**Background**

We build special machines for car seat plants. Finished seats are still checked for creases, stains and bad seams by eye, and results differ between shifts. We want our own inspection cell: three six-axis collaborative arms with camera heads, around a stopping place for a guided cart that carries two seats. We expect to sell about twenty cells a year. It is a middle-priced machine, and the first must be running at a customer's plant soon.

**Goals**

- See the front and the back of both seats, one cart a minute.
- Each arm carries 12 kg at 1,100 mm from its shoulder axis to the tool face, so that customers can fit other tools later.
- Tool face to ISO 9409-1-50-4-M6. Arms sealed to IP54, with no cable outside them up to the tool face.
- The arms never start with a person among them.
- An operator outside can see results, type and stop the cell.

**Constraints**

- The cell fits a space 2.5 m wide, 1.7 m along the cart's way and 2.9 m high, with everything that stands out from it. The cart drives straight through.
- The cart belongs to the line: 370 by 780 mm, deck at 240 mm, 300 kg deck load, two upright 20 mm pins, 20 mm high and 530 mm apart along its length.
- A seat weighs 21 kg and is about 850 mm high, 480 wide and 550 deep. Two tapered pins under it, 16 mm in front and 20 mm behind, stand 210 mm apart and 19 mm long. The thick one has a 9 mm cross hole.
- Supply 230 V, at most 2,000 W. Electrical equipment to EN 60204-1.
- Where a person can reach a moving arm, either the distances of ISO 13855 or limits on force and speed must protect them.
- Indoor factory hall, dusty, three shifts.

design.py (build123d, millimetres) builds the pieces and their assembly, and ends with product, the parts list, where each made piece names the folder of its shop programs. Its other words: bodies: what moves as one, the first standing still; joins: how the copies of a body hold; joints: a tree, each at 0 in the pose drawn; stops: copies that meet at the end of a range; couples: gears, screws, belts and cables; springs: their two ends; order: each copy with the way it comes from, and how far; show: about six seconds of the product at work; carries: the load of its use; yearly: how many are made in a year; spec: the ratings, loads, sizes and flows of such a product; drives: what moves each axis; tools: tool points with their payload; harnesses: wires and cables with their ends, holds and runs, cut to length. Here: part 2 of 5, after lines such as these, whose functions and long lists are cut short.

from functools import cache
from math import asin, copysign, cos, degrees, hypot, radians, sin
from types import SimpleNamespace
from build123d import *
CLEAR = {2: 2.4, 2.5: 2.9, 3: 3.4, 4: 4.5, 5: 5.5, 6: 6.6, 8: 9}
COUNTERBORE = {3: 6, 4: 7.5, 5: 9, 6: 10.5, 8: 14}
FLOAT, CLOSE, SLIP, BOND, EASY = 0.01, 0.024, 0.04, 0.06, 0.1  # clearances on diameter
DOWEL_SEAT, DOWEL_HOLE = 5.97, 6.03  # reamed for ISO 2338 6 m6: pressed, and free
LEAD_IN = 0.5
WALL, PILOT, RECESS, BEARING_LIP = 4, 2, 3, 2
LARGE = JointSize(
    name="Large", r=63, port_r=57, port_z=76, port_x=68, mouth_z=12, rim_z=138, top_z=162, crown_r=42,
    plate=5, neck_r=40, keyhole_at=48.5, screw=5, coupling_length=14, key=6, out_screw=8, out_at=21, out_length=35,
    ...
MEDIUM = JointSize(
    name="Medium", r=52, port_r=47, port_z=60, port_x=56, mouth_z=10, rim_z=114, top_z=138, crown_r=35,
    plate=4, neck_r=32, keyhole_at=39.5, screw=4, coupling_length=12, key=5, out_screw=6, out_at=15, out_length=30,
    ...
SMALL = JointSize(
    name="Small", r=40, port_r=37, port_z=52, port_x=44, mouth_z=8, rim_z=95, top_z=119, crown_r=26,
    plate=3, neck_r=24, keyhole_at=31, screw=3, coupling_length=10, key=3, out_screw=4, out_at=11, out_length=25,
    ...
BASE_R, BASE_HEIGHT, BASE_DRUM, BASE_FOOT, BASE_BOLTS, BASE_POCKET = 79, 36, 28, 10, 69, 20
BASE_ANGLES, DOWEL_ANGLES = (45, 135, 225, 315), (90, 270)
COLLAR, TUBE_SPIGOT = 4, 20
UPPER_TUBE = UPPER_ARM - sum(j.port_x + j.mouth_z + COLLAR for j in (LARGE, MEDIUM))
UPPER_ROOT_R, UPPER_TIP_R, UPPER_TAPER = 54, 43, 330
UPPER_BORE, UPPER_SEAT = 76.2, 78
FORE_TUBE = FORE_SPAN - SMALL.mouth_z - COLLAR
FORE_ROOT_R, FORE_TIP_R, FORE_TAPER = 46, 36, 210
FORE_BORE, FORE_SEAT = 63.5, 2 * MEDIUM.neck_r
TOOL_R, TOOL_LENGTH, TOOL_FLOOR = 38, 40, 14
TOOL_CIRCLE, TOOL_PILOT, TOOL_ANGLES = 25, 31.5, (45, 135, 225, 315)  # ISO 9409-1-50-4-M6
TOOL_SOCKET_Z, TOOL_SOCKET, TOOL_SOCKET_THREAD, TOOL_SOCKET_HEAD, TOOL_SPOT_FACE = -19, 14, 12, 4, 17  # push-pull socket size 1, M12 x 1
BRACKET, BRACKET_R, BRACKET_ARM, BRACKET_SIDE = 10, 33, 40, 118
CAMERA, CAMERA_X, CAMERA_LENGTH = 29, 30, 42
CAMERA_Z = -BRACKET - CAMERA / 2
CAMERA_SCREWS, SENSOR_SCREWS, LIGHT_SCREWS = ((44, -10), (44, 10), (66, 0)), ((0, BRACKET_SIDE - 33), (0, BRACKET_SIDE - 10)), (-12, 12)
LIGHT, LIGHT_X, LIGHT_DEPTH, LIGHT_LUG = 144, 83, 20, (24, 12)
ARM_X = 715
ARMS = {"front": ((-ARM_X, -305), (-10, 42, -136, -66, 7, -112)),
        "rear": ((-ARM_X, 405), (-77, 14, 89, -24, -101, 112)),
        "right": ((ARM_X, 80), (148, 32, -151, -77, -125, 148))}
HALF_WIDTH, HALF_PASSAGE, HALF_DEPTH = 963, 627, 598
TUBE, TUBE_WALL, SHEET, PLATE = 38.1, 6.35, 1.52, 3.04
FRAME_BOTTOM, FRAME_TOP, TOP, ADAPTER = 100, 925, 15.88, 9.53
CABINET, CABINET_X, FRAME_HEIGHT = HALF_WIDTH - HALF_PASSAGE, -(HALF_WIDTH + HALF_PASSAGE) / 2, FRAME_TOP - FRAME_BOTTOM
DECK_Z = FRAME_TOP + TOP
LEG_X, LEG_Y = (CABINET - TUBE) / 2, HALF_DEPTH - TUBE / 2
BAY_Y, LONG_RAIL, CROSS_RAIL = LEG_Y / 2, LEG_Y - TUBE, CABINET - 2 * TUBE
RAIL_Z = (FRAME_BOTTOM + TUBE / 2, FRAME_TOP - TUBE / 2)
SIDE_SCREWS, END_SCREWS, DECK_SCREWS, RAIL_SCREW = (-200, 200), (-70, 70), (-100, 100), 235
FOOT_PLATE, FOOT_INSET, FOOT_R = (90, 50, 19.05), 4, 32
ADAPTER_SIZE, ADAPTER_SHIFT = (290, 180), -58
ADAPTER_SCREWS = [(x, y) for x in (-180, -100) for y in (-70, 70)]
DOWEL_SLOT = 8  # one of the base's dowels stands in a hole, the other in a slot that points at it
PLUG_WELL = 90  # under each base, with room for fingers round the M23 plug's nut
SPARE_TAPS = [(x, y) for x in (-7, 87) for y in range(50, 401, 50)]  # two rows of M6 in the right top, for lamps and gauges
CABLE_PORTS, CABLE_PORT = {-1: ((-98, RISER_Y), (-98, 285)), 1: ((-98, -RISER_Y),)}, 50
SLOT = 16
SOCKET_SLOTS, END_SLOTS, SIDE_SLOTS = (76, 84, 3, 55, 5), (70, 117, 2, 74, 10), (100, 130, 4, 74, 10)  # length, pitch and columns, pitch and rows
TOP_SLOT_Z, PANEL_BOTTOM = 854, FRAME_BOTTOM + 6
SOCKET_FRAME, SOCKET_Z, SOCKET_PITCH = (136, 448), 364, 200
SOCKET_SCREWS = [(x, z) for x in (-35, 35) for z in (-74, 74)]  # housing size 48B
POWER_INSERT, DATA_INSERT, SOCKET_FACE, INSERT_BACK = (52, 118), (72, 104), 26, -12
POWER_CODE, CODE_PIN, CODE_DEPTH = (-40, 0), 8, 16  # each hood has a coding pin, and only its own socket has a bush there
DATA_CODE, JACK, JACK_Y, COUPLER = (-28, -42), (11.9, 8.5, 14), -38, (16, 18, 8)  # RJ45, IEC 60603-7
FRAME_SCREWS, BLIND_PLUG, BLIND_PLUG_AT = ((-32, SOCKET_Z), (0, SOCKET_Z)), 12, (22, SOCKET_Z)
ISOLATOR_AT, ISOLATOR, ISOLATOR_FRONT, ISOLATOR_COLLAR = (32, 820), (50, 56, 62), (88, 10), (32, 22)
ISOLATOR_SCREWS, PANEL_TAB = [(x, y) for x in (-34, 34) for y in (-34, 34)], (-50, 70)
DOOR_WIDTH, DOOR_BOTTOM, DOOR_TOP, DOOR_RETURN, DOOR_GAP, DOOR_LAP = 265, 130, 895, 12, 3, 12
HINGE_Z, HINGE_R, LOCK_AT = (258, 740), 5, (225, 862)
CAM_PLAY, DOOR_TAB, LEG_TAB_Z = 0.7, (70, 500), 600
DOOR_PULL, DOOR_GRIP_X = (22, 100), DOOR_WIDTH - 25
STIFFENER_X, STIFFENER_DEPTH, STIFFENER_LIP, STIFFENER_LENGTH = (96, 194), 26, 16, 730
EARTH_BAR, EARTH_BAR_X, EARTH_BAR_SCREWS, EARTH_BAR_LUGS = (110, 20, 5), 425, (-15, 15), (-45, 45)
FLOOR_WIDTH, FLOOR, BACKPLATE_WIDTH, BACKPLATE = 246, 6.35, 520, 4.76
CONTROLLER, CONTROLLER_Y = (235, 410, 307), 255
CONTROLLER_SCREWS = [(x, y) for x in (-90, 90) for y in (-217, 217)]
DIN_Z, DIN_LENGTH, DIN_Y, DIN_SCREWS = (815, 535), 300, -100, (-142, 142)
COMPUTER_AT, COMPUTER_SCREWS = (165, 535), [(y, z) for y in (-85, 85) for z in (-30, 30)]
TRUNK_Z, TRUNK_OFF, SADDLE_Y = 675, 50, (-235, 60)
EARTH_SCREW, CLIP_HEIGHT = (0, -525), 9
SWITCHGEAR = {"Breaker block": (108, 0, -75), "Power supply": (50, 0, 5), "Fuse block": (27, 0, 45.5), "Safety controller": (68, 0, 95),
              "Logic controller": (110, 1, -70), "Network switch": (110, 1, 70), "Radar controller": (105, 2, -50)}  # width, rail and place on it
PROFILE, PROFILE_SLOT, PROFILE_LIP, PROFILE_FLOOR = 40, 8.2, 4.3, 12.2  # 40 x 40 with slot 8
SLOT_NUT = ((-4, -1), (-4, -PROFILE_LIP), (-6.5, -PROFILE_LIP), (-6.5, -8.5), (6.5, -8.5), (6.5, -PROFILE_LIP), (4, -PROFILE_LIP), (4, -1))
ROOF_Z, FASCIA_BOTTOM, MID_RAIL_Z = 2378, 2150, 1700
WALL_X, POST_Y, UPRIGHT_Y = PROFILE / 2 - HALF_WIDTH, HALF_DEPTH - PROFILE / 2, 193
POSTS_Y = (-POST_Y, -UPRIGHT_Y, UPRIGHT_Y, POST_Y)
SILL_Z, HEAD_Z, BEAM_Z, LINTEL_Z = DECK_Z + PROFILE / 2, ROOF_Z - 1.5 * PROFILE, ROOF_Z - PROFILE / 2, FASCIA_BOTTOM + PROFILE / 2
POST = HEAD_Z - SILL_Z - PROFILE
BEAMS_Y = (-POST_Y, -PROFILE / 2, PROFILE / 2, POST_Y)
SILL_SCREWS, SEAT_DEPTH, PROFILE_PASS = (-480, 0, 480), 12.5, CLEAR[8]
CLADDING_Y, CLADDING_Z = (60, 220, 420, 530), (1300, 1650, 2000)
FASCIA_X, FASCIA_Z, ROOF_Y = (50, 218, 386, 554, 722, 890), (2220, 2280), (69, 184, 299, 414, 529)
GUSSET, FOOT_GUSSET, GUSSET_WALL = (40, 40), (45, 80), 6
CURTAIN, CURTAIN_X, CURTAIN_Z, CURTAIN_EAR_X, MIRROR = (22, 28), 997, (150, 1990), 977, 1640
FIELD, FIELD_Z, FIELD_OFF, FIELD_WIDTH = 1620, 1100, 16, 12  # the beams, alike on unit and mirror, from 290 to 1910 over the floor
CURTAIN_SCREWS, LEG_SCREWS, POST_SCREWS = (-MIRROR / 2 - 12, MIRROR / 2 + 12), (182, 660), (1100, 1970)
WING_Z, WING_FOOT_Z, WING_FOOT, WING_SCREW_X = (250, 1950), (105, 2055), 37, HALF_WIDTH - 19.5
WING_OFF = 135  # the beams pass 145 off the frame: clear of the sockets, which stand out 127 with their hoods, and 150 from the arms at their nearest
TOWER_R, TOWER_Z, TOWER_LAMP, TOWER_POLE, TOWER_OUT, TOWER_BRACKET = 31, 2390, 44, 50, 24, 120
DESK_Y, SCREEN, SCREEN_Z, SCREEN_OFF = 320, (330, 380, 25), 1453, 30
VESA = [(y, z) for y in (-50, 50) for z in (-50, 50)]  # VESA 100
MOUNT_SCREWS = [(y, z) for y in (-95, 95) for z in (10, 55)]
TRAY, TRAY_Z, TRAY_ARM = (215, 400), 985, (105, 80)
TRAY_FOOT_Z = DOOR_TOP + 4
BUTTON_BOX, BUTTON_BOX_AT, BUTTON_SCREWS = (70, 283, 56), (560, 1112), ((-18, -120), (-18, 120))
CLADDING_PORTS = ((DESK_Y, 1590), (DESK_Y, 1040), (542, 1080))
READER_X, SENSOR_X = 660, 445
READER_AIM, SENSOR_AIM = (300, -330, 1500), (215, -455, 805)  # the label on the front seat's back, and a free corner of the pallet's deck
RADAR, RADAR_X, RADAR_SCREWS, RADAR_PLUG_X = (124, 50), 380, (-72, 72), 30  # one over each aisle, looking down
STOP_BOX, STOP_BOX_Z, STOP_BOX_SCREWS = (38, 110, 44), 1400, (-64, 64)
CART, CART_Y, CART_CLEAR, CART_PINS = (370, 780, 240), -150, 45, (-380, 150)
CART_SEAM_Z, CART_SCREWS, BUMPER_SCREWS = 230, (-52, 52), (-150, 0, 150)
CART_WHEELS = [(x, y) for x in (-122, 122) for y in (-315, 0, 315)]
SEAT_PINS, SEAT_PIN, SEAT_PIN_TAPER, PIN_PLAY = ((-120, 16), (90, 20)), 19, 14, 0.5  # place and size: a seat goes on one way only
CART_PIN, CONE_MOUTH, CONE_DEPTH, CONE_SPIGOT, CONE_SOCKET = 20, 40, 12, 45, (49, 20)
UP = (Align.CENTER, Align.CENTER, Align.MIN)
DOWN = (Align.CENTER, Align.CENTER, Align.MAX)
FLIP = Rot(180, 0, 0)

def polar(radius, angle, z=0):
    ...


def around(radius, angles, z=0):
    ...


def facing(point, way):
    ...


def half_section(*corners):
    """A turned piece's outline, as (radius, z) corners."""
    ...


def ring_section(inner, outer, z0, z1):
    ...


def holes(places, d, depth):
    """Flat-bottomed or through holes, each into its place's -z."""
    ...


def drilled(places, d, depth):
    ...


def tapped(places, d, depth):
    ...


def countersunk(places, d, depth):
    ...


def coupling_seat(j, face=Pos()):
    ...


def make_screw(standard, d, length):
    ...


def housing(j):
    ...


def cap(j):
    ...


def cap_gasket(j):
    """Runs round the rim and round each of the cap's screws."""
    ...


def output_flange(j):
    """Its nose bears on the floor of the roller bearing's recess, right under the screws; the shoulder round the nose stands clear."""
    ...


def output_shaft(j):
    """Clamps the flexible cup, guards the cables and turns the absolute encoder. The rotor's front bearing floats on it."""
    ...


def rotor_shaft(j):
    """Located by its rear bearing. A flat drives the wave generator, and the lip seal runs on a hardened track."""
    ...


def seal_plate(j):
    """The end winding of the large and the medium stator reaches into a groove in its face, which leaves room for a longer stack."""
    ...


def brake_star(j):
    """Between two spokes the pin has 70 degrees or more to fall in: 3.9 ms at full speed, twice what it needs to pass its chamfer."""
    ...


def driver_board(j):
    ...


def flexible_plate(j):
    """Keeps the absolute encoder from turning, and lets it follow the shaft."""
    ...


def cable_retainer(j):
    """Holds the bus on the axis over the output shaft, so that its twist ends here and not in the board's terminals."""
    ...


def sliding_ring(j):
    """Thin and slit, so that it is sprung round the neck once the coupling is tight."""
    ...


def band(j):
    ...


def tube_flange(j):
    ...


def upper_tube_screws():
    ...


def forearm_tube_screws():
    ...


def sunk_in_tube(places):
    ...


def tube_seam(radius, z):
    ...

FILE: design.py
@cache
def make_upper_tube():
    seat, bore, depth = UPPER_SEAT / 2, UPPER_BORE / 2, TUBE_SPIGOT + 1
    with BuildPart() as part:
        revolve(half_section((seat + LEAD_IN, 0), (UPPER_ROOT_R, 0), (UPPER_TIP_R, UPPER_TAPER), (UPPER_TIP_R, UPPER_TUBE), (seat + LEAD_IN, UPPER_TUBE),
                             (seat, UPPER_TUBE - LEAD_IN), (seat, UPPER_TUBE - depth), (bore, UPPER_TUBE - depth), (bore, depth), (seat, depth), (seat, LEAD_IN)))
        tube_seam(UPPER_TIP_R, UPPER_TAPER)
        for places in upper_tube_screws():
            sunk_in_tube(places)
    return part.part


@cache
def make_forearm_tube():
    seat, bore, depth = FORE_SEAT / 2, FORE_BORE / 2, TUBE_SPIGOT + 1
    with BuildPart() as part:
        revolve(half_section((seat + LEAD_IN, 0), (FORE_ROOT_R, 0), (FORE_TIP_R, -FORE_TAPER), (FORE_TIP_R, -FORE_TUBE), (seat + LEAD_IN, -FORE_TUBE),
                             (seat, LEAD_IN - FORE_TUBE), (seat, depth - FORE_TUBE), (bore, depth - FORE_TUBE), (bore, -RECESS), (seat, -RECESS), (seat, -LEAD_IN)))
        tube_seam(FORE_TIP_R, -FORE_TAPER)
        sunk_in_tube(forearm_tube_screws())
        coupling_seat(MEDIUM)
    return part.part


def tool_socket_place():
    return facing((0, 1 - TOOL_R, TOOL_SOCKET_Z), (0, -1, 0))


@cache
def make_tool_flange():
    j, face, pilot = SMALL, -TOOL_LENGTH, TOOL_PILOT / 2
    with BuildPart() as part:
        revolve(half_section((j.neck_r + LEAD_IN, 0), (TOOL_R - LEAD_IN, 0), (TOOL_R, -LEAD_IN), (TOOL_R, face + 10), (TOOL_R - 4, face + 6), (31.5, face + 6),
                             (31.5, face + LEAD_IN), (31, face), (pilot + LEAD_IN, face), (pilot, face + LEAD_IN), (pilot, face + 6), (0, face + 6),
                             (0, face + TOOL_FLOOR), (j.neck_r, face + TOOL_FLOOR), (j.neck_r, -LEAD_IN)))
        coupling_seat(j)
        tapped([at * FLIP for at in around(TOOL_CIRCLE, TOOL_ANGLES, face)], 6, 10)
        holes([Pos(0, TOOL_CIRCLE, face) * FLIP], DOWEL_SEAT, 7)
        drilled([Pos(0, TOOL_CIRCLE, face) * FLIP], 5.8, 8)
        holes([tool_socket_place() * Pos(0, 0, 1)], TOOL_SPOT_FACE, 1)
        holes([tool_socket_place()], TOOL_SOCKET_THREAD, TOOL_R - j.neck_r)
    return part.part


@cache
def make_tool_socket():
    """Its leads go first, with their plug, through the 11 mm core of its thread, and turn freely while it is screwed in."""
    with BuildPart() as part:
        with BuildSketch():
            RegularPolygon(7, 6, major_radius=False)
        extrude(amount=TOOL_SOCKET_HEAD)
        Cylinder(TOOL_SOCKET_THREAD / 2, TOOL_SOCKET, align=DOWN)
        chamfer(part.edges().sort_by(Axis.Z)[0], LEAD_IN)
    return part.part


# ---------------------------------------------------------------- camera head: z = 0 is the tool face, the camera looks along +x
def bracket_outline():
    with BuildSketch() as outline:
        Circle(BRACKET_R)
        Rectangle(LIGHT_X, BRACKET_ARM, align=(Align.MIN, Align.CENTER))
        Rectangle(BRACKET_ARM, BRACKET_SIDE, align=(Align.CENTER, Align.MIN))
        fillet([v for v in outline.vertices() if abs(hypot(v.X, v.Y) - BRACKET_R) < 0.01], 7)
    return outline.sketch


@cache
def make_camera_bracket():
    with BuildPart() as part:
        extrude(bracket_outline(), BRACKET, dir=(0, 0, -1))
        Cylinder((TOOL_PILOT - SLIP) / 2, PILOT, align=UP)
        chamfer(part.edges().sort_by(Axis.Z)[-1], LEAD_IN)
        holes(around(TOOL_CIRCLE, TOOL_ANGLES), CLEAR[6], BRACKET)
        holes([at * FLIP for at in around(TOOL_CIRCLE, TOOL_ANGLES, -BRACKET)], COUNTERBORE[6], 6)
        holes([Pos(0, TOOL_CIRCLE)], DOWEL_HOLE, BRACKET)
        holes([Pos(at) for at in CAMERA_SCREWS + SENSOR_SCREWS], CLEAR[3], BRACKET)
        tapped([facing((LIGHT_X, y, -BRACKET / 2), (1, 0, 0)) for y in LIGHT_SCREWS], 4, 10)
    return part.part


@cache
def make_camera():
    with BuildPart() as part:
        with BuildSketch(Plane.YZ.offset(CAMERA_X)):
            with Locations((0, CAMERA_Z)):
                RectangleRounded(CAMERA, CAMERA, 2)
        extrude(amount=CAMERA_LENGTH)
        with Locations(facing((CAMERA_X + CAMERA_LENGTH, 0, CAMERA_Z), (1, 0, 0))):  # C-mount lens
            Cylinder(13.5, 30, align=UP)
            with Locations((0, 0, 30)):
                Cone(7, 11.5, 3, align=DOWN, mode=Mode.SUBTRACT)
        holes([Pos(*at, -BRACKET) for at in CAMERA_SCREWS], 3, 7.5)
    return part.part


@cache
def make_flat_light():
    with BuildPart() as part:
        with BuildSketch(Plane.YZ.offset(LIGHT_X)):
            with Locations((0, CAMERA_Z)):
                RectangleRounded(LIGHT, LIGHT, 3)
                with Locations((-LIGHT / 2, 0)):
                    RectangleRounded(2 * LIGHT_LUG[1], LIGHT_LUG[0], 6)
                Circle(14.2, mode=Mode.SUBTRACT)
        extrude(amount=LIGHT_DEPTH)
        with BuildSketch(Plane.YZ.offset(LIGHT_X + LIGHT_DEPTH)):
            with Locations((0, CAMERA_Z)):
                Rectangle(LIGHT - 16, LIGHT - 16)
                Circle(26, mode=Mode.SUBTRACT)
        extrude(amount=-1.5, mode=Mode.SUBTRACT)
        mouths = [facing((LIGHT_X + LIGHT_DEPTH, y, -BRACKET / 2), (1, 0, 0)) for y in LIGHT_SCREWS]
        holes(mouths, CLEAR[4], LIGHT_DEPTH)
        holes(mouths, COUNTERBORE[4], 8)
    return part.part


@cache
def make_distance_sensor():
    with BuildPart() as part:
        with BuildSketch(Plane.XY.offset(-BRACKET)):
            with Locations((0, BRACKET_SIDE - 22)):
                RectangleRounded(BRACKET_ARM, 44, 2)
        extrude(amount=-20)
        with Locations((BRACKET_ARM / 2, BRACKET_SIDE - 22, -BRACKET - 10)):
            Box(2, 32, 12, mode=Mode.SUBTRACT)
        holes([Pos(*at, -BRACKET) for at in SENSOR_SCREWS], 3, 7.5)
    return part.part


# ---------------------------------------------------------------- the made joint pieces by size
@cache
def make_large_housing():
    return housing(LARGE)


@cache
def make_medium_housing():
    return housing(MEDIUM)


@cache
def make_small_housing():
    return housing(SMALL)


@cache
def make_large_cap():
    return cap(LARGE)


@cache
def make_medium_cap():
    return cap(MEDIUM)


@cache
def make_small_cap():
    return cap(SMALL)


@cache
def make_large_cap_gasket():
    return cap_gasket(LARGE)


@cache
def make_medium_cap_gasket():
    return cap_gasket(MEDIUM)


@cache
def make_small_cap_gasket():
    return cap_gasket(SMALL)


@cache
def make_large_output_flange():
    return output_flange(LARGE)


@cache
def make_medium_output_flange():
    return output_flange(MEDIUM)


@cache
def make_small_output_flange():
    return output_flange(SMALL)


@cache
def make_large_tube_flange():
    return tube_flange(LARGE)


@cache
def make_medium_tube_flange():
    return tube_flange(MEDIUM)


@cache
def make_small_tube_flange():
    return tube_flange(SMALL)


@cache
def make_large_output_shaft():
    return output_shaft(LARGE)


@cache
def make_medium_output_shaft():
    return output_shaft(MEDIUM)


@cache
def make_small_output_shaft():
    return output_shaft(SMALL)


@cache
def make_large_rotor_shaft():
    return rotor_shaft(LARGE)


@cache
def make_medium_rotor_shaft():
    return rotor_shaft(MEDIUM)


@cache
def make_small_rotor_shaft():
    return rotor_shaft(SMALL)


@cache
def make_large_seal_plate():
    return seal_plate(LARGE)


@cache
def make_medium_seal_plate():
    return seal_plate(MEDIUM)


@cache
def make_small_seal_plate():
    return seal_plate(SMALL)


@cache
def make_large_brake_star():
    return brake_star(LARGE)


@cache
def make_medium_brake_star():
    return brake_star(MEDIUM)


@cache
def make_small_brake_star():
    return brake_star(SMALL)


@cache
def make_large_driver_board():
    return driver_board(LARGE)


@cache
def make_medium_driver_board():
    return driver_board(MEDIUM)


@cache
def make_small_driver_board():
    return driver_board(SMALL)


@cache
def make_large_flexible_plate():
    return flexible_plate(LARGE)


@cache
def make_medium_flexible_plate():
    return flexible_plate(MEDIUM)


@cache
def make_small_flexible_plate():
    return flexible_plate(SMALL)


@cache
def make_large_cable_retainer():
    return cable_retainer(LARGE)


@cache
def make_medium_cable_retainer():
    return cable_retainer(MEDIUM)


@cache
def make_small_cable_retainer():
    return cable_retainer(SMALL)


@cache
def make_large_sliding_ring():
    return sliding_ring(LARGE)


@cache
def make_medium_sliding_ring():
    return sliding_ring(MEDIUM)


@cache
def make_small_sliding_ring():
    return sliding_ring(SMALL)


@cache
def make_large_band():
    return band(LARGE)


@cache
def make_medium_band():
    return band(MEDIUM)


@cache
def make_small_band():
    return band(SMALL)


# ---------------------------------------------------------------- sheet and sections
def folded_section(corners, thickness, radius=None):
    """A sheet's edge along its middle line, with square bends of that inside radius."""
    corners, bend = [Vector(c) for c in corners], (radius or thickness) + thickness / 2
    ways = [(b - a).normalized() for a, b in zip(corners, corners[1:])]
    halves = [Vector(along.Y, -along.X) * thickness / 2 for along in ways]
    with BuildSketch() as section:
        with BuildLine():
            for side in (-1, 1):
                here = corners[0] + halves[0] * side
                for k, corner in enumerate(corners[1:-1]):
                    flat = Line(here, corner - ways[k] * bend + halves[k] * side)
                    here = corner + ways[k + 1] * bend + halves[k + 1] * side
                    TangentArc(flat @ 1, here, tangent=ways[k])
                Line(here, corners[-1] + halves[-1] * side)
            for k in (0, -1):
                Line(corners[k] - halves[k], corners[k] + halves[k])
        make_face()
    return section.sketch


def blank(x0, y0, x1, y1, thickness, *pierced, radius=1.5):
    """A flat rectangle with round holes, given as (diameter, places)."""
    with BuildPart() as part:
        with BuildSketch():
            with Locations(((x0 + x1) / 2, (y0 + y1) / 2)):
                RectangleRounded(x1 - x0, y1 - y0, radius)
            for d, places in pierced:
                with Locations(*places):
                    Circle(d / 2, mode=Mode.SUBTRACT)
        extrude(amount=thickness)
    return part.part


def vent_slots(pattern, middle, skipped=0):
    """skipped: so many rows are left out at the top."""
    length, across, columns, down, rows = pattern
    with BuildSketch() as slots:
        with Locations((middle, TOP_SLOT_Z - down * (rows + skipped - 1) / 2)):
            with GridLocations(across, down, columns, rows - skipped):
                SlotOverall(length, SLOT)
    return slots.sketch


def grid(xs, ys):
    return [(x, y) for x in xs for y in ys]


def tube_section():
    with BuildSketch() as section:
        RectangleRounded(TUBE, TUBE, TUBE_WALL)
        Rectangle(TUBE - 2 * TUBE_WALL, TUBE - 2 * TUBE_WALL, mode=Mode.SUBTRACT)
    return section.sketch


def on_side(half, angle, spots):
    """Places on one side of a section that runs along z."""
    return [facing(polar(half, angle, z), polar(1, angle)) for z in spots]


# ---------------------------------------------------------------- cabinets
# tapped holes of the frame's tubes: thread, side and places. They are spotted through the plates and panels once the frame is welded
LEG_TAPS = ((5, 270, [z - FRAME_BOTTOM - FRAME_HEIGHT / 2 for z in LEG_SCREWS]),)
DOOR_RAIL_TAPS = ((6, 90, (-RAIL_SCREW, RAIL_SCREW)),)
LONG_RAIL_TAPS = DOOR_RAIL_TAPS + ((5, 0, SIDE_SCREWS), (5, 180, SIDE_SCREWS))
CROSS_RAIL_TAPS = ((6, 90, DECK_SCREWS), (5, 0, END_SCREWS))


def frame_tube(length, taps=()):
    with BuildPart() as part:
        extrude(tube_section(), length / 2, both=True)
        for d, angle, spots in taps:
            holes(on_side(TUBE / 2, angle, spots), d, TUBE_WALL)
    return part.part


@cache
def make_leg():
    return frame_tube(FRAME_HEIGHT)


@cache
def make_corner_leg():
    return frame_tube(FRAME_HEIGHT, LEG_TAPS)


@cache
def make_long_rail():
    return frame_tube(LONG_RAIL, LONG_RAIL_TAPS)


@cache
def make_door_rail():
    return frame_tube(LONG_RAIL, DOOR_RAIL_TAPS)


@cache
def make_cross_rail():
    return frame_tube(CROSS_RAIL, CROSS_RAIL_TAPS)


@cache
def make_foot_plate():
    length, width, thickness = FOOT_PLATE
    edge = -TUBE / 2 - FOOT_INSET
    return blank(edge, -width / 2, edge + length, width / 2, thickness, (16, [(0, 0)]), radius=3)


@cache
def make_levelling_foot():
    with BuildPart() as part:
        revolve(half_section((0, 0), (FOOT_R - 7, 0), (FOOT_R - 7, 12), (FOOT_R, 12), (FOOT_R, 22), (FOOT_R - 8, 32), (8, 36), (8, 125), (0, 125)))
        with BuildSketch(Plane.XY.offset(32)):
            RegularPolygon(20, 6, major_radius=False)
        extrude(amount=24)
    return part.part


def top_screws():
    return grid(DECK_SCREWS, (-LEG_Y, 0, LEG_Y)) + grid((-LEG_X, LEG_X), (-BAY_Y - RAIL_SCREW, RAIL_SCREW - BAY_Y, BAY_Y - RAIL_SCREW, BAY_Y + RAIL_SCREW))


def arms_on(side):
    """Where arms stand on a cabinet's top, from its middle."""
    return [(-ARM_X - CABINET_X, -side * y) for (x, y), _ in ARMS.values() if x * side > 0]


def top_taps(side):
    wall = WALL_X - CABINET_X
    return {8: grid([wall], SILL_SCREWS) + [(x + u, y + v) for x, y in arms_on(side) for u, v, _ in (polar(BASE_BOLTS, a) for a in BASE_ANGLES)],
            6: [(x + u, y + v) for x, y in arms_on(side) for u, v in ADAPTER_SCREWS] + SPARE_TAPS * (side > 0),
            5: grid([wall + PROFILE / 2 + FOOT_GUSSET[0] - 14], gussets_on(side))}


def gussets_on(side):
    return [y for y in (-UPRIGHT_Y, UPRIGHT_Y) if all(abs(y - v) > ADAPTER_SIZE[1] / 2 + PROFILE / 2 for _, v in arms_on(side))]


def top_plate(side):
    with BuildPart() as part:
        add(blank(-CABINET / 2, -HALF_DEPTH, CABINET / 2, HALF_DEPTH, TOP, *top_taps(side).items(), (PLUG_WELL, arms_on(side)),
                  (CABLE_PORT, CABLE_PORTS[side]), radius=3))
        countersunk([Pos(*at, TOP) for at in top_screws()], 6, TOP)
    return part.part


@cache
def make_left_top_plate():
    return top_plate(-1)


@cache
def make_right_top_plate():
    return top_plate(1)


def dowel_slot(inset=0):
    """The slot for the base's second dowel, or a line that runs inset inside it."""
    with BuildSketch() as slot:
        with PolarLocations(BASE_BOLTS, 1, DOWEL_ANGLES[1]):
            SlotOverall(DOWEL_SLOT - 2 * inset, DOWEL_HOLE - 2 * inset)
    return slot.sketch


@cache
def make_adapter_plate():
    x, y = ADAPTER_SIZE[0] / 2, ADAPTER_SIZE[1] / 2
    with BuildPart() as part:
        add(blank(ADAPTER_SHIFT - x, -y, ADAPTER_SHIFT + x, y, ADAPTER, (PLUG_WELL, [(0, 0)]), (CLEAR[8], around(BASE_BOLTS, BASE_ANGLES)),
                  (DOWEL_HOLE, around(BASE_BOLTS, DOWEL_ANGLES[:1])), radius=3))
        extrude(dowel_slot(), ADAPTER, mode=Mode.SUBTRACT)
        countersunk([Pos(*at, ADAPTER) for at in ADAPTER_SCREWS], 6, ADAPTER)
    return part.part


def end_panel(slots, middle, skipped=0):
    with BuildPart() as part:
        add(blank(TUBE - CABINET / 2, PANEL_BOTTOM, CABINET / 2, FRAME_TOP, SHEET, (CLEAR[5], grid(END_SCREWS, RAIL_Z))))
        extrude(vent_slots(slots, middle, skipped), SHEET, mode=Mode.SUBTRACT)
    return part.part


def socket_windows():
    with BuildSketch() as windows:
        with Locations((0, SOCKET_Z - SOCKET_PITCH / 2), (0, SOCKET_Z + SOCKET_PITCH / 2)):
            RectangleRounded(82, 120, 4)
            with Locations(*SOCKET_SCREWS):
                Circle(CLEAR[5] / 2)
        with Locations(BLIND_PLUG_AT):
            Circle(BLIND_PLUG / 2)
    return windows.sketch


@cache
def make_end_panel():
    return end_panel(END_SLOTS, 32)


@cache
def make_socket_panel():
    with BuildPart() as part:
        add(end_panel(SOCKET_SLOTS, 12))
        extrude(socket_windows(), SHEET, mode=Mode.SUBTRACT)
        holes([Pos(*at, SHEET) for at in FRAME_SCREWS], CLEAR[4], SHEET)
    return part.part


@cache
def make_isolator_panel():
    with BuildPart() as part:
        add(end_panel(END_SLOTS, ISOLATOR_AT[0], skipped=2))
        with BuildSketch():
            with Locations(ISOLATOR_AT):
                RectangleRounded(ISOLATOR[0] + 2, ISOLATOR[1] + 2, 2)
                with Locations(*ISOLATOR_SCREWS):
                    Circle(CLEAR[4] / 2)
        extrude(amount=SHEET, mode=Mode.SUBTRACT)
    return part.part


@cache
def make_isolator():
    """z = 0 is the panel's outer face. At OFF a padlock passes through its collar and the handle"""
    (square, thick), (collar, top) = ISOLATOR_FRONT, ISOLATOR_COLLAR
    with BuildPart() as part:
        with BuildSketch():
            RectangleRounded(square, square, 6)
        extrude(amount=thick)
        Box(*ISOLATOR, align=DOWN)
        revolve(ring_section(collar - 3, collar, thick, top))
        holes([facing((collar, 0, (thick + top) / 2), (1, 0, 0))], 7, 4)
        holes([Pos(0, 0, thick)], 10 + EASY, 30)
        holes([Pos(at) * FLIP for at in ISOLATOR_SCREWS], 4, thick)
    return part.part

@cache
def make_isolator_handle():
    """Drawn at ON"""
    face, (collar, top) = ISOLATOR_FRONT[1], ISOLATOR_COLLAR
    with BuildPart() as part:
        revolve(half_section((0, face - 30), (5, face - 30), (5, face + 0.3), (collar - 3.3, face + 0.3), (collar - 3.3, top), (collar - 6, top),
                             (collar - 6, face + 2), (0, face + 2)))
        with BuildSketch(Plane.XY.offset(face + 2)):
            SlotOverall(2 * collar - 26, 14, rotation=90)
        extrude(amount=28)
        holes([facing((0, -collar, (face + top) / 2), (0, -1, 0))], 7, 7)
    return part.part


@cache
def make_socket_frame():
    x, z = SOCKET_FRAME[0] / 2, SOCKET_FRAME[1] / 2
    with BuildPart() as part:
        add(blank(-x, SOCKET_Z - z, x, SOCKET_Z + z, PLATE))
        extrude(socket_windows(), PLATE, mode=Mode.SUBTRACT)
        holes([Pos(*at, PLATE) for at in FRAME_SCREWS], 4, PLATE)
    return part.part


@cache
def make_blind_plug():
    stem = BLIND_PLUG / 2 + 0.1
    with BuildPart() as part:
        revolve(half_section((0, 2), (stem + 0.5, 2), (stem + 1.5, 0), (stem, 0), (stem, -5), (stem - LEAD_IN, -6), (0, -6)))
    return part.part


def socket_housing(insert):
    """Bulkhead housing, size 48B, with its locking lever."""
    with BuildPart() as part:
        with BuildSketch():
            RectangleRounded(120, 165, 6)
        extrude(amount=8)
        with BuildSketch():
            RectangleRounded(96, 148, 6)
        extrude(amount=SOCKET_FACE)
        with Locations((-50.5, 80, 16), (50.5, 80, 16)):
            Box(5, 56, 14)
        with Locations(Pos(0, 102, 16) * Rot(0, 90, 0)):
            Cylinder(10, 96)
        Box(*insert, 60, mode=Mode.SUBTRACT)
        holes([Pos(at) * FLIP for at in SOCKET_SCREWS], 5, 8)
    return part.part


@cache
def make_socket_housing():
    bush = Pos(*POWER_CODE, SOCKET_FACE + 2)
    with BuildPart() as part:
        add(socket_housing(POWER_INSERT))
        with Locations(bush):
            Cylinder(CODE_PIN / 2 + 2.5, 2, align=DOWN)
        holes([bush], CODE_PIN + PIN_PLAY, CODE_DEPTH + 2)
    return part.part


@cache
def make_data_housing():
    return socket_housing(DATA_INSERT)


@cache
def make_socket_insert():
    with BuildPart() as part:
        with Locations((0, 0, INSERT_BACK)):
            Box(*POWER_INSERT, SOCKET_FACE - INSERT_BACK, align=UP)
        with BuildSketch(Plane.XY.offset(SOCKET_FACE)):
            with GridLocations(14, 14, 3, 8):
                Rectangle(5, 5)
        extrude(amount=-8, mode=Mode.SUBTRACT)
    return part.part


@cache
def make_data_insert():
    """An RJ45 coupler with a jack at either face, a coding bush, and spare signal contacts that aren't wired."""
    with BuildPart() as part:
        with Locations((0, 0, INSERT_BACK)):
            Box(*DATA_INSERT, SOCKET_FACE - INSERT_BACK, align=UP)
        with BuildSketch(Plane.XY.offset(SOCKET_FACE)):
            with Locations((0, 10)):
                with GridLocations(11, 11, 6, 7):
                    Rectangle(4, 4)
        extrude(amount=-8, mode=Mode.SUBTRACT)
        with Locations((0, JACK_Y, SOCKET_FACE)):
            Box(*JACK, align=DOWN, mode=Mode.SUBTRACT)
        with Locations((0, JACK_Y, INSERT_BACK)):  # the inner jack
            Box(*COUPLER, align=DOWN)
        holes([Pos(*DATA_CODE, SOCKET_FACE)], CODE_PIN + PIN_PLAY, CODE_DEPTH)
    return part.part


@cache
def make_side_panel():
    with BuildPart() as part:
        add(blank(0.5, PANEL_BOTTOM, HALF_DEPTH, FRAME_TOP, SHEET, (CLEAR[5], grid([BAY_Y + y for y in SIDE_SCREWS], RAIL_Z))))
        extrude(vent_slots(SIDE_SLOTS, BAY_Y), SHEET, mode=Mode.SUBTRACT)
    return part.part


def door_line():
    edge = SHEET / 2
    return [(edge, -DOOR_RETURN), (edge, edge), (DOOR_WIDTH - edge, edge), (DOOR_WIDTH - edge, -DOOR_RETURN)]


def door(hand, handle=False, pull=False):
    """x from the hinge edge, y outward, z from the middle of its height; a door of hand -1 hangs with z down."""
    half = (DOOR_TOP - DOOR_BOTTOM) / 2
    with BuildPart() as part:
        extrude(folded_section(door_line(), SHEET), half - DOOR_LAP, both=True)
        with Locations((DOOR_WIDTH / 2, SHEET / 2)):
            Box(DOOR_WIDTH - 4 * SHEET, SHEET, 2 * half)
        holes([facing((LOCK_AT[0], SHEET, hand * (LOCK_AT[1] - DOOR_BOTTOM - half)), (0, 1, 0))], 20, SHEET)
        if handle:
            holes([facing((DOOR_GRIP_X, SHEET, z), (0, 1, 0)) for z in (-40, 40)], CLEAR[5], SHEET)
        if pull:
            with BuildSketch(Plane.XZ):
                with Locations((DOOR_GRIP_X, 0)):
                    RectangleRounded(*DOOR_PULL, 3)
            extrude(amount=-SHEET, mode=Mode.SUBTRACT)
    return part.part


@cache
def make_red_door():
    return door(1)


@cache
def make_grey_door():
    return door(1)


@cache
def make_handle_door():
    return door(-1, handle=True)


@cache
def make_rear_door():
    return door(-1, pull=True)


def stiffener_line():
    (near, far), low, high = STIFFENER_X, -SHEET / 2, SHEET / 2 - STIFFENER_DEPTH
    return [(near - STIFFENER_LIP, low), (near, low), (near, high), (far, high), (far, low), (far + STIFFENER_LIP, low)]


@cache
def make_door_stiffener():
    """A top hat that closes a box with the door, so that the leaf can't be twisted open under its lock"""
    with BuildPart() as part:
        extrude(folded_section(stiffener_line(), SHEET), STIFFENER_LENGTH / 2, both=True)
    return part.part


@cache
def make_door_pull():
    width, height = DOOR_PULL
    with BuildPart() as part:
        with BuildSketch():
            RectangleRounded(width + 5, height + 5, 5)
        extrude(amount=1.5)
        with BuildSketch():
            RectangleRounded(width, height, 3)
        extrude(amount=-20)
        with BuildSketch(Plane.XY.offset(1.5)):
            with Locations((-1, 0)):
                RectangleRounded(width - 4, height - 4, 2)
        extrude(amount=-4, mode=Mode.SUBTRACT)
        with BuildSketch(Plane.XY.offset(-2.5)):
            RectangleRounded(width - 2, height - 4, 2)
        extrude(amount=-16, mode=Mode.SUBTRACT)
    return part.part


@cache
def make_door_handle():
    with BuildPart() as part:
        with BuildSketch():
            RectangleRounded(24, 104, 6)
        extrude(amount=18)
        Box(24, 60, 24, mode=Mode.SUBTRACT)
        holes([Pos(0, y) * FLIP for y in (-40, 40)], 5, 11)
    return part.part


@cache
def make_hinge_pin_half():
    with BuildPart() as part:
        Cylinder(HINGE_R, 60)
        Cylinder(HINGE_R, 30, mode=Mode.SUBTRACT)
        Cylinder(2.5, 60)
        with Locations(*[(-8, -3.5 - SHEET / 2, z) for z in (-22.5, 22.5)]):
            Box(14, 3 + SHEET, 15)
    return part.part


@cache
def make_hinge_eye_half():
    with BuildPart() as part:
        Cylinder(HINGE_R, 29.9)
        with Locations((9, -3.5, 0)):
            Box(16, 3, 29.9)
        Cylinder(2.55, 30, mode=Mode.SUBTRACT)
    return part.part


@cache
def make_lock_barrel():
    with BuildPart() as part:
        revolve(half_section((5, 4), (12, 4), (14, 0), (10, 0), (10, -TUBE - SHEET), (5, -TUBE - SHEET)))
    return part.part


@cache
def make_lock_cam():
    with BuildPart() as part:
        with BuildSketch(Plane.XY.offset(-TUBE - SHEET - CAM_PLAY)):
            with Locations((15, 0)):
                SlotCenterToCenter(30, 18)
        extrude(amount=-4)
        chamfer(part.edges().group_by(Axis.Z)[-1], 1.5)
        Cylinder(4.95, TUBE + SHEET + 1, align=DOWN)
        Box(6, 6, 3.5, align=UP)
    return part.part


def floor_taps():
    return [(x, side * CONTROLLER_Y + y) for side in (-1, 1) for x, y in CONTROLLER_SCREWS] + [EARTH_SCREW]


@cache
def make_floor_plate():
    return blank(-FLOOR_WIDTH / 2, 5 - HALF_DEPTH, FLOOR_WIDTH / 2, HALF_DEPTH - 5, FLOOR, (CLEAR[6], grid(DECK_SCREWS, (-LEG_Y, 0, LEG_Y))), (5, floor_taps()))


def backplate_taps():
    return grid([DIN_Y + y for y in DIN_SCREWS], DIN_Z) + [(COMPUTER_AT[0] + y, COMPUTER_AT[1] + z) for y, z in COMPUTER_SCREWS] + grid(SADDLE_Y, [TRUNK_Z - 32])


@cache
def make_backplate():
    return blank(-BACKPLATE_WIDTH / 2, PANEL_BOTTOM, BACKPLATE_WIDTH / 2, FRAME_TOP - 5, BACKPLATE, (CLEAR[5], grid(SIDE_SCREWS, RAIL_Z)), (4, backplate_taps()))


@cache
def make_mounting_rail():
    """Top-hat rail TH 35 x 7.5, IEC 60715"""
    with BuildPart() as part:
        Box(DIN_LENGTH, 27, 7.5, align=UP)
        with Locations((0, 0, 6.5)):
            Box(DIN_LENGTH, 35, 1, align=UP)
        with Locations((0, 0, 1)):
            Box(DIN_LENGTH, 25, 7.5, align=UP, mode=Mode.SUBTRACT)
        holes([Pos(x, 0, 1) for x in DIN_SCREWS], CLEAR[4], 1)
    return part.part


@cache
def make_switchgear(name):
    width = SWITCHGEAR[name][0]
    with BuildPart() as part:
        with Locations((0, 0, 4)):
            Box(width, 90, 66, align=UP)
            Box(width, 45, 82, align=UP)
            Box(width, 30, 3.5, align=UP, mode=Mode.SUBTRACT)
        with Locations((0, 0, 7)):
            Box(width, 35, 1, mode=Mode.SUBTRACT)
        with Locations((0, 0, 86)):
            with GridLocations(18, 1, width // 18, 1):
                Box(10, 14, 4, align=UP)
    return part.part


@cache
def make_arm_controller():
    width, length, height = CONTROLLER
    with BuildPart() as part:
        with BuildSketch():
            RectangleRounded(width, length, 8)
        extrude(amount=height)
        Box(width - 30, length + 44, 2, align=UP)
        holes([Pos(*at, 2) for at in CONTROLLER_SCREWS], CLEAR[5], 2)
        with Locations(*[(-width / 2, y, z) for y in (-100, 100) for z in range(60, 240, 30)]):
            Box(6, 140, 10, mode=Mode.SUBTRACT)
    return part.part


@cache
def make_vision_computer():
    with BuildPart() as part:
        Box(150, 100, 150, align=UP)
        Box(184, 80, 2, align=UP)
        holes([Pos(*at, 2) for at in COMPUTER_SCREWS], CLEAR[4], 2)
        with Locations((0, 0, 150)):
            with GridLocations(14, 1, 10, 1):
                Box(8, 100, 30, mode=Mode.SUBTRACT)
    return part.part


@cache
def make_tie_post():
    with BuildPart() as part:
        with Locations((0, -2, 0)):
            Box(16, 22, 2, align=UP)
        with Locations((0, 8, 0)):
            Box(16, 2, TRUNK_OFF + 6, align=UP)
        with Locations((0, 10, TRUNK_OFF)):
            Box(40, 3, 12)
        holes([Pos(0, 0, 2)], CLEAR[4], 2)
    return part.part


@cache
def make_earth_stud():
    with BuildPart() as part:
        add(Pos(0, 0, 0.8) * make_screw("ISO4017", 5, 10))
        Cylinder(5, 0.8, align=UP)
    return part.part


@cache
def make_earth_bar():
    length, width, thickness = EARTH_BAR
    return blank(-length / 2, -width / 2, length / 2, width / 2, thickness, (CLEAR[5], grid(EARTH_BAR_SCREWS, [0])), (5, grid(EARTH_BAR_LUGS, [0])))


@cache
def make_earth_tab():  # flat tab 6.3 x 0.8, DIN 46244
    with BuildPart() as part:
        Cylinder(4, 1, align=UP)
        Box(6.3, 0.8, 10, align=UP)
    return part.part


@cache
def make_weld_nut():
    with BuildPart() as part:
        with BuildSketch():
            RegularPolygon(5, 6, major_radius=False)
            Circle(2.5, mode=Mode.SUBTRACT)
        extrude(amount=4)
    return part.part


@cache
def make_tie_mount():
    with BuildPart() as part:
        Box(22, 20, CLIP_HEIGHT, align=UP)
        with Locations((0, 0, CLIP_HEIGHT / 2)):
            Box(8, 20, 4, mode=Mode.SUBTRACT)
            Box(22, 8, 4, mode=Mode.SUBTRACT)
    return part.part


@cache
def make_cable_clip():
    with BuildPart() as part:
        add(make_tie_mount())
        Box(16, PROFILE_SLOT, 4, align=DOWN)
    return part.part


def grommet(hole, grip):
    with BuildPart() as part:
        revolve(half_section((hole / 2 - 2, 2), (hole / 2 + 3, 2), (hole / 2 + 3, 0), (hole / 2 + 0.1, 0), (hole / 2 + 0.1, -grip - 1), (hole / 2 - 2, -grip - 1)))
    return part.part


@cache
def make_deck_grommet():
    return grommet(CABLE_PORT, TOP)


@cache
def make_wall_grommet():
    return grommet(28, SHEET)


# ---------------------------------------------------------------- walls and roof
def profile_outline():
    half, slot, lip, floor = PROFILE / 2, PROFILE_SLOT / 2, PROFILE / 2 - PROFILE_LIP, PROFILE / 2 - PROFILE_FLOOR
    side = [(floor, slot), (13.5, 10), (lip, 10), (lip, slot), (half, slot), (half, half - 1.5)]
    side = [(x, -y) for x, y in reversed(side)] + side
    return [(round(x * cos(a) - y * sin(a), 3), round(x * sin(a) + y * cos(a), 3)) for a in map(radians, (0, 90, 180, 270)) for x, y in side]


def profile_voids():
    corners = [[(sx * x, sy * y) for x, y in ((12.5, 12.5), (17.5, 12.5), (17.5, 17.5), (12.5, 17.5))] for sx, sy in grid((-1, 1), (-1, 1))]
    return corners + [[tuple(round(v, 3) for v in polar(3.3, 22.5 + 45 * k)[:2]) for k in range(8)]]


def profile(length, tapped_ends=False, seats=(), passes=()):
    """A length of profile along z; seats are counterbored holes for M8 as (side, places), passes plain ones."""
    with BuildPart() as part:
        with BuildSketch():
            Polygon(*profile_outline(), align=None)
            with GridLocations(30, 30, 2, 2):
                Rectangle(5, 5, mode=Mode.SUBTRACT)
            RegularPolygon(3.3, 8, rotation=22.5, mode=Mode.SUBTRACT)
        extrude(amount=length / 2, both=True)
        if tapped_ends:
            tapped([Pos(0, 0, length / 2), Pos(0, 0, -length / 2) * FLIP], 8, 16)
        for angle, spots in (*seats, *passes):
            holes(on_side(PROFILE / 2, angle, spots), PROFILE_PASS, PROFILE)
        for angle, spots in seats:
            holes(on_side(PROFILE / 2, angle, spots), COUNTERBORE[8], SEAT_DEPTH)
    return part.part


PROFILES = {
    "Post": dict(length=POST, tapped_ends=True),
    "Sill": dict(length=2 * HALF_DEPTH, seats=((270, POSTS_Y), (90, SILL_SCREWS))),
    "Head rail": dict(length=2 * HALF_DEPTH, seats=((90, (-UPRIGHT_Y, UPRIGHT_Y)),), passes=((90, BEAMS_Y),)),
    "Outer mid rail": dict(length=POST_Y - UPRIGHT_Y - PROFILE),
    "Inner mid rail": dict(length=2 * UPRIGHT_Y - PROFILE),
    "Roof beam": dict(length=2 * HALF_WIDTH, seats=((90, (WALL_X, -PROFILE / 2, PROFILE / 2, -WALL_X)),)),
    "Roof rail": dict(length=POST_Y - 1.5 * PROFILE),
    "Lintel": dict(length=2 * (HALF_WIDTH - PROFILE), tapped_ends=True, seats=((270, (-PROFILE / 2, PROFILE / 2)),)),
    "Corner post": dict(length=POST, tapped_ends=True, seats=((180, [LINTEL_Z - (SILL_Z + HEAD_Z) / 2]),)),
    "Strut": dict(length=BEAM_Z - LINTEL_Z - PROFILE, tapped_ends=True)}


@cache
def make_post():
    return profile(**PROFILES["Post"])


@cache
def make_corner_post():
    return profile(**PROFILES["Corner post"])


@cache
def make_sill():
    return profile(**PROFILES["Sill"])


@cache
def make_head_rail():
    return profile(**PROFILES["Head rail"])


@cache
def make_outer_mid_rail():
    return profile(**PROFILES["Outer mid rail"])


@cache
def make_inner_mid_rail():
    return profile(**PROFILES["Inner mid rail"])


@cache
def make_roof_beam():
    return profile(**PROFILES["Roof beam"])


@cache
def make_roof_rail():
    return profile(**PROFILES["Roof rail"])


@cache
def make_lintel():
    return profile(**PROFILES["Lintel"])


@cache
def make_strut():
    return profile(**PROFILES["Strut"])


@cache
def make_slot_nut():
    """z = 0 is the profile's face, and the slot runs along x."""
    with BuildPart() as part:
        with BuildSketch(Plane.YZ):
            Polygon(*SLOT_NUT, align=None)
        extrude(amount=8, both=True)
        with BuildSketch(Plane.XZ):  # the spring leaf bears on the slot's floor
            Polygon((4, -8.5), (13, -PROFILE_FLOOR), (14, -PROFILE_FLOOR), (5, -8.5), align=None)
        extrude(amount=2.5, both=True)
        holes([Pos()], 5, 9)
    return part.part


@cache
def make_slot_connector():
    """Its legs lie in the slots of two profiles, under z = 0 and behind x = 0; their set screws aren't drawn"""
    with BuildPart() as part:
        for plane in (Plane.YZ, Plane((0, 0, 0), x_dir=(0, -1, 0), z_dir=(0, 0, 1))):
            with BuildSketch(plane):
                Polygon(*SLOT_NUT, align=None)
            extrude(amount=26)
        Box(8.5, 8, 8.5, align=(Align.MAX, Align.CENTER, Align.MAX))
    return part.part


def gusset(foot, back):
    """A cast corner bracket: its foot lies on z = 0, its back on x = 0."""
    with BuildPart() as part:
        with BuildSketch(Plane.XZ):
            Polygon((0, 0), (foot, 0), (foot, GUSSET_WALL), (GUSSET_WALL, back), (0, back), align=None)
        extrude(amount=18, both=True)
        with Locations((GUSSET_WALL, 0, GUSSET_WALL)):
            Box(foot, 29, back, align=(Align.MIN, Align.CENTER, Align.MIN), mode=Mode.SUBTRACT)
        holes(gusset_seats(foot, back), CLEAR[5], GUSSET_WALL)
    return part.part


def gusset_seats(foot, back):
    return Pos(foot - 14, 0, GUSSET_WALL), Pos(GUSSET_WALL, 0, back - 14) * Rot(0, 90, 0)


@cache
def make_gusset():
    return gusset(*GUSSET)


@cache
def make_foot_gusset():
    return gusset(*FOOT_GUSSET)


def cladding_screws():
    return grid(CLADDING_Y, [SILL_Z]) + grid(ROOF_Y, [BEAM_Z]) + grid([POST_Y], CLADDING_Z)


@cache
def make_cladding():
    return blank(0.5, DECK_Z, HALF_DEPTH, ROOF_Z, SHEET, (CLEAR[5], cladding_screws()))


def desk_screws():
    return [(DESK_Y + y, SCREEN_Z + z) for y, z in MOUNT_SCREWS] + [(BUTTON_BOX_AT[0] + y, BUTTON_BOX_AT[1] + z) for y, z in BUTTON_SCREWS]


@cache
def make_desk_cladding():
    with BuildPart() as part:
        add(blank(0.5, DECK_Z, HALF_DEPTH, ROOF_Z, SHEET, (CLEAR[5], cladding_screws() + desk_screws()), (28, CLADDING_PORTS)))
        add(blank(DESK_Y - TRAY[1] / 2, TRAY_FOOT_Z, DESK_Y + TRAY[1] / 2, DECK_Z + 3, SHEET))  # a tongue that backs the tray's foot
    return part.part


def fascia_screws():
    return grid(FASCIA_X, (LINTEL_Z, BEAM_Z)) + grid((PROFILE / 2, -WALL_X), FASCIA_Z)


@cache
def make_fascia():
    return blank(0.5, FASCIA_BOTTOM, HALF_WIDTH + SHEET, ROOF_Z, SHEET, (CLEAR[5], fascia_screws()))


@cache
def make_tower_fascia():
    return blank(0.5, FASCIA_BOTTOM, HALF_WIDTH - PROFILE, ROOF_Z, SHEET, (CLEAR[5], [at for at in fascia_screws() if at[0] < -WALL_X]))


def roof_screws():
    return grid(FASCIA_X, BEAMS_Y[2:]) + grid((PROFILE / 2, -WALL_X), ROOF_Y[1:-1])


@cache
def make_roof_sheet():
    return blank(0.5, 0.5, HALF_WIDTH + SHEET, HALF_DEPTH, SHEET, (CLEAR[5], roof_screws()))


# ---------------------------------------------------------------- operator's side and guards
def screen_mount_line():
    low, high = PLATE / 2, SCREEN_OFF - PLATE / 2
    return [(-110, low), (-72, low), (-72, high), (72, high), (72, low), (110, low)]


@cache
def make_screen_mount():
    with BuildPart() as part:
        extrude(folded_section(screen_mount_line(), PLATE), 70, both=True)
        holes([facing((x, SCREEN_OFF, z), (0, 1, 0)) for x, z in VESA], CLEAR[4], PLATE)
        holes([facing((x, PLATE, z), (0, 1, 0)) for x, z in MOUNT_SCREWS], CLEAR[5], PLATE)
    return part.part


@cache
def make_screen():
    width, height, depth = SCREEN
    with BuildPart() as part:
        with BuildSketch():
            RectangleRounded(width, height, 4)
        extrude(amount=depth)
        with Locations((0, 0, depth)):
            Box(width - 24, height - 36, 4, mode=Mode.SUBTRACT)
        holes([Pos(at) * FLIP for at in VESA], 4, 9)
    return part.part


@cache
def make_screen_glass():
    width, height, depth = SCREEN
    with BuildPart() as part:
        with Locations((0, 0, depth - 2)):
            Box(width - 27, height - 39, 1.5, align=UP)
    return part.part


def tray_line():
    edge, shelf = PLATE / 2, TRAY_Z - PLATE / 2
    return [(edge, TRAY_FOOT_Z), (edge, shelf), (TRAY[0], shelf), (TRAY[0], TRAY_Z + 16)]


@cache
def make_keyboard_tray():
    with BuildPart() as part:
        extrude(folded_section(tray_line(), PLATE), TRAY[1] / 2, both=True)
        holes([facing((PLATE, SILL_Z, y - DESK_Y), (1, 0, 0)) for y in CLADDING_Y[1:3]], CLEAR[5], PLATE)
    return part.part


@cache
def make_tray_arm():
    length, height = TRAY_ARM
    with BuildPart() as part:
        with BuildSketch():
            Polygon((0, -4), (0, -height), (length, -height), (length, -30), (TRAY[0] - 30, -30), (TRAY[0] - 10, 0), (4, 0), align=None)
        extrude(amount=PLATE)
    return part.part


@cache
def make_keyboard():
    with BuildPart() as part:
        with BuildSketch():
            RectangleRounded(130, 360, 6)
        extrude(amount=16)
        with Locations((0, 0, 16)):
            with GridLocations(22, 24, 5, 14):
                Box(18, 20, 6, align=UP)
    return part.part


@cache
def make_button_box():
    width, height, depth = BUTTON_BOX
    with BuildPart() as part:
        with BuildSketch():
            RectangleRounded(width, height, 5)
        extrude(amount=depth)
        holes([Pos(at) * FLIP for at in BUTTON_SCREWS], 5, 11)
    return part.part


@cache
def make_push_button():
    with BuildPart() as part:
        revolve(half_section((0, 0), (14.5, 0), (14.5, 10), (11, 10), (11, 14), (0, 14)))
    return part.part


@cache
def make_stop_button():
    with BuildPart() as part:
        revolve(half_section((0, 0), (14.5, 0), (14.5, 12), (20, 14), (20, 21), (14, 25), (0, 25)))
    return part.part


@cache
def make_stop_box():
    width, height, depth = STOP_BOX
    with BuildPart() as part:
        Box(width, height, depth, align=UP)
        fillet(part.edges().filter_by(Axis.X).group_by(Axis.Z)[-1], 4)
        Box(20, height + 36, 2, align=UP)
        holes([Pos(0, y, 2) for y in STOP_BOX_SCREWS], CLEAR[5], 2)
    return part.part


def curtain(low, high, looks, ear_x=0):
    """y from the middle of the beams, z off its seat; the window is on the side of x that it looks to."""
    with BuildPart() as part:
        with Locations((0, (low + high) / 2)):
            Box(CURTAIN[0], high - low, CURTAIN[1], align=UP)
        fillet(part.edges().filter_by(Axis.Y).group_by(Axis.Z)[-1], 3)
        with Locations((looks * CURTAIN[0] / 2, 0, FIELD_OFF)):
            Box(1, FIELD, FIELD_WIDTH, mode=Mode.SUBTRACT)
        with Locations(*grid([ear_x / 2], CURTAIN_SCREWS)):
            Box(CURTAIN[0] + ear_x, 24, 2, align=UP)
        holes([Pos(ear_x + x, y, 2) for x, y in grid((-1, 0, 1), CURTAIN_SCREWS)], CLEAR[5], 2)
    return part.part


@cache
def make_curtain_unit():
    return curtain(CURTAIN_Z[0] - FIELD_Z, CURTAIN_Z[1] - FIELD_Z, 1, CURTAIN_X - CURTAIN_EAR_X)


@cache
def make_curtain_mirror():
    return curtain(-MIRROR / 2, MIRROR / 2, -1)


@cache
def make_rear_curtain_unit():
    return curtain(-MIRROR / 2, MIRROR / 2, 1)


def wing_line(side):
    """Foot, web and flange in plan, with y from the frame's face: a Z on the left, and a channel on the right."""
    outer, inner, low, high = side * HALF_WIDTH, side * (HALF_WIDTH - WING_FOOT), -PLATE / 2, PLATE / 2 - WING_OFF
    toe, web, tip = (inner, outer + PLATE / 2, -CURTAIN_X - CURTAIN[0] / 2) if side < 0 else (outer, inner + PLATE / 2, CURTAIN[0] / 2 - WALL_X)
    return [(toe, low), (web, low), (web, high), (tip, high)]


def wing_screws(side, off=PLATE):
    return [facing((side * WING_SCREW_X, -off, z), (0, -1, 0)) for z in LEG_SCREWS + POST_SCREWS]


def wing_seats(side):
    return [facing((-CURTAIN_EAR_X if side < 0 else -WALL_X, -WING_OFF, FIELD_Z + z), (0, -1, 0)) for z in CURTAIN_SCREWS]


def wing(side):
    """Stands one half of a light curtain off the frame. It is screwed to the cabinet's leg and to the post above it."""
    (toe, _), (web, _) = wing_line(side)[:2]
    with BuildPart() as part:
        extrude(Pos(0, 0, sum(WING_Z) / 2) * folded_section(wing_line(side), PLATE), (WING_Z[1] - WING_Z[0]) / 2, both=True)
        with Locations((toe, 0, WING_FOOT_Z[0])):
            Box(toe - web - 1.5 * PLATE, PLATE, WING_FOOT_Z[1] - WING_FOOT_Z[0], align=(Align.MAX, Align.MAX, Align.MIN))
        holes(wing_screws(side), CLEAR[6], PLATE)
        holes(wing_seats(side), CLEAR[5], PLATE)
        if side > 0:
            holes(wing_screws(side, WING_OFF)[1:3], 9, PLATE)  # for the key
    return part.part


@cache
def make_curtain_wing():
    return wing(-1)


@cache
def make_mirror_wing():
    return wing(1)


def tower_bracket_line():
    return [(PLATE / 2, -TOWER_BRACKET), (PLATE / 2, -PLATE / 2), (TOWER_OUT + 18, -PLATE / 2)]


@cache
def make_tower_bracket():
    with BuildPart() as part:
        extrude(folded_section(tower_bracket_line(), PLATE), PROFILE / 2 - 0.5, both=True)
        holes([facing((TOWER_OUT, 0, 0), (0, 1, 0))], 16.5, PLATE)
        holes([facing((PLATE, z - TOWER_Z, 0), (1, 0, 0)) for z in (FASCIA_Z[1], BEAM_Z)], CLEAR[5], PLATE)
    return part.part


@cache
def make_tower_pole():
    with BuildPart() as part:
        revolve(half_section((0, -19), (8, -19), (8, 0), (15, 0), (15, 6), (9, 8), (9, TOWER_POLE - 6), (TOWER_R - 8, TOWER_POLE), (0, TOWER_POLE)))
    return part.part


@cache
def make_tower_lamp():
    with BuildPart() as part:
        Cylinder(TOWER_R, TOWER_LAMP, align=UP)
        chamfer(part.edges().filter_by(GeomType.CIRCLE), 1)
    return part.part


@cache
def make_tower_lid():
    with BuildPart() as part:
        Cone(TOWER_R - 2, TOWER_R - 8, 10, align=UP)
    return part.part


def roof_device_place(x):
    return Pos(x, -POST_Y, FASCIA_BOTTOM) * FLIP


def roof_device(width, height, x, aim):
    """Hangs under the front lintel by two ears. Its optics sit in a ball, which is turned to the aim and clamped."""
    ball = Vector(0, 0, height - 3)
    sight = ((roof_device_place(x).inverse() * Pos(aim)).position - ball).normalized()
    with BuildPart() as part:
        with BuildSketch():
            RectangleRounded(width, 36, 3)
        extrude(amount=height)
        Box(width + 36, 20, 2, align=UP)
        holes([Pos(side * (width / 2 + 10), 0, 2) for side in (-1, 1)], CLEAR[5], 2)
        with Locations(facing(ball, sight)):
            Sphere(12)
        holes([facing(ball + sight * 12, sight)], 12, 3)
    return part.part


@cache
def make_code_reader():
    return roof_device(46, 44, READER_X, READER_AIM)


@cache
def make_pallet_sensor():
    return roof_device(28, 32, SENSOR_X, SENSOR_AIM)


@cache
def make_radar_sensor():
    """Hangs under a roof beam by two ears, with the wide side of its field along the aisle"""
    square, height = RADAR
    with BuildPart() as part:
        with BuildSketch():
            RectangleRounded(square, square, 12)
        extrude(amount=height)
        chamfer(part.edges().group_by(Axis.Z)[-1], 5)
        Box(square + 40, 24, 2, align=UP)
        holes([Pos(x, 0, 2) for x in RADAR_SCREWS], CLEAR[5], 2)
    return part.part


# ---------------------------------------------------------------- cart and pallet
@cache
def make_cart():
    width, length, height = CART
    with BuildPart() as part:
        with BuildSketch(Plane.XY.offset(CART_CLEAR)):
            RectangleRounded(width, length, 35)
        extrude(amount=height - CART_CLEAR)
        with BuildSketch(Plane.XY.offset(CART_SEAM_Z)):  # the gap under its deck
            Rectangle(width + 2, length + 2)
            RectangleRounded(width - 10, length - 10, 30, mode=Mode.SUBTRACT)
        extrude(amount=5, mode=Mode.SUBTRACT)
        for z in (CART_CLEAR + 4, CART_CLEAR + 33, CART_CLEAR + 62):  # bumper ribs
            with BuildSketch(Plane.XY.offset(z)):
                with GridLocations(1, length - 70, 1, 2):
                    RectangleRounded(width + 16, 110, 20)
            extrude(amount=24)
        with Locations((0, -length / 2, 182)):
            Box(80, 80, 88, mode=Mode.SUBTRACT)
        with Locations(*[facing((x, -length / 2, 195), (0, -1, 0)) for x in CART_SCREWS],
                       *[facing((x, -length / 2 - 20, CART_CLEAR + 14), (0, -1, 0)) for x in BUMPER_SCREWS]):
            Cone(5, 3, 3, align=UP)
        with Locations(*[(x, -length / 2, 185) for x in (-145, 145)]):
            Box(3, 4, 100, mode=Mode.SUBTRACT)
        with Locations(*[(x, y, 140) for x in (-width / 2, width / 2) for y in (-150, 150)]):
            Box(8, 240, 130, mode=Mode.SUBTRACT)
        with Locations(*[(x, y, CART_CLEAR) for x, y in CART_WHEELS]):
            Cylinder(50, CART_CLEAR - 6, align=DOWN)
        with Locations(*[Pos(x, y, 40) * Rot(0, 90, 0) for x, y in CART_WHEELS]):
            Cylinder(42, 36, mode=Mode.SUBTRACT)
        with Locations(*[(0, y - CART_Y, height) for y in CART_PINS]):
            Cylinder(CART_PIN / 2, 20, align=UP)
        chamfer(part.edges().group_by(Axis.Z)[-1], 2)
    return part.part


@cache
def make_cart_wheel():
    with BuildPart() as part:
        Cylinder(40, 36)
        fillet(part.edges().filter_by(GeomType.CIRCLE), 4)
    return part.part


@cache
def make_cart_scanner():
    with BuildPart() as part:
        Box(62, 44, 36, align=UP)
        with Locations((0, 0, 36)):
            Cone(17, 21, 40, align=UP)
    return part.part
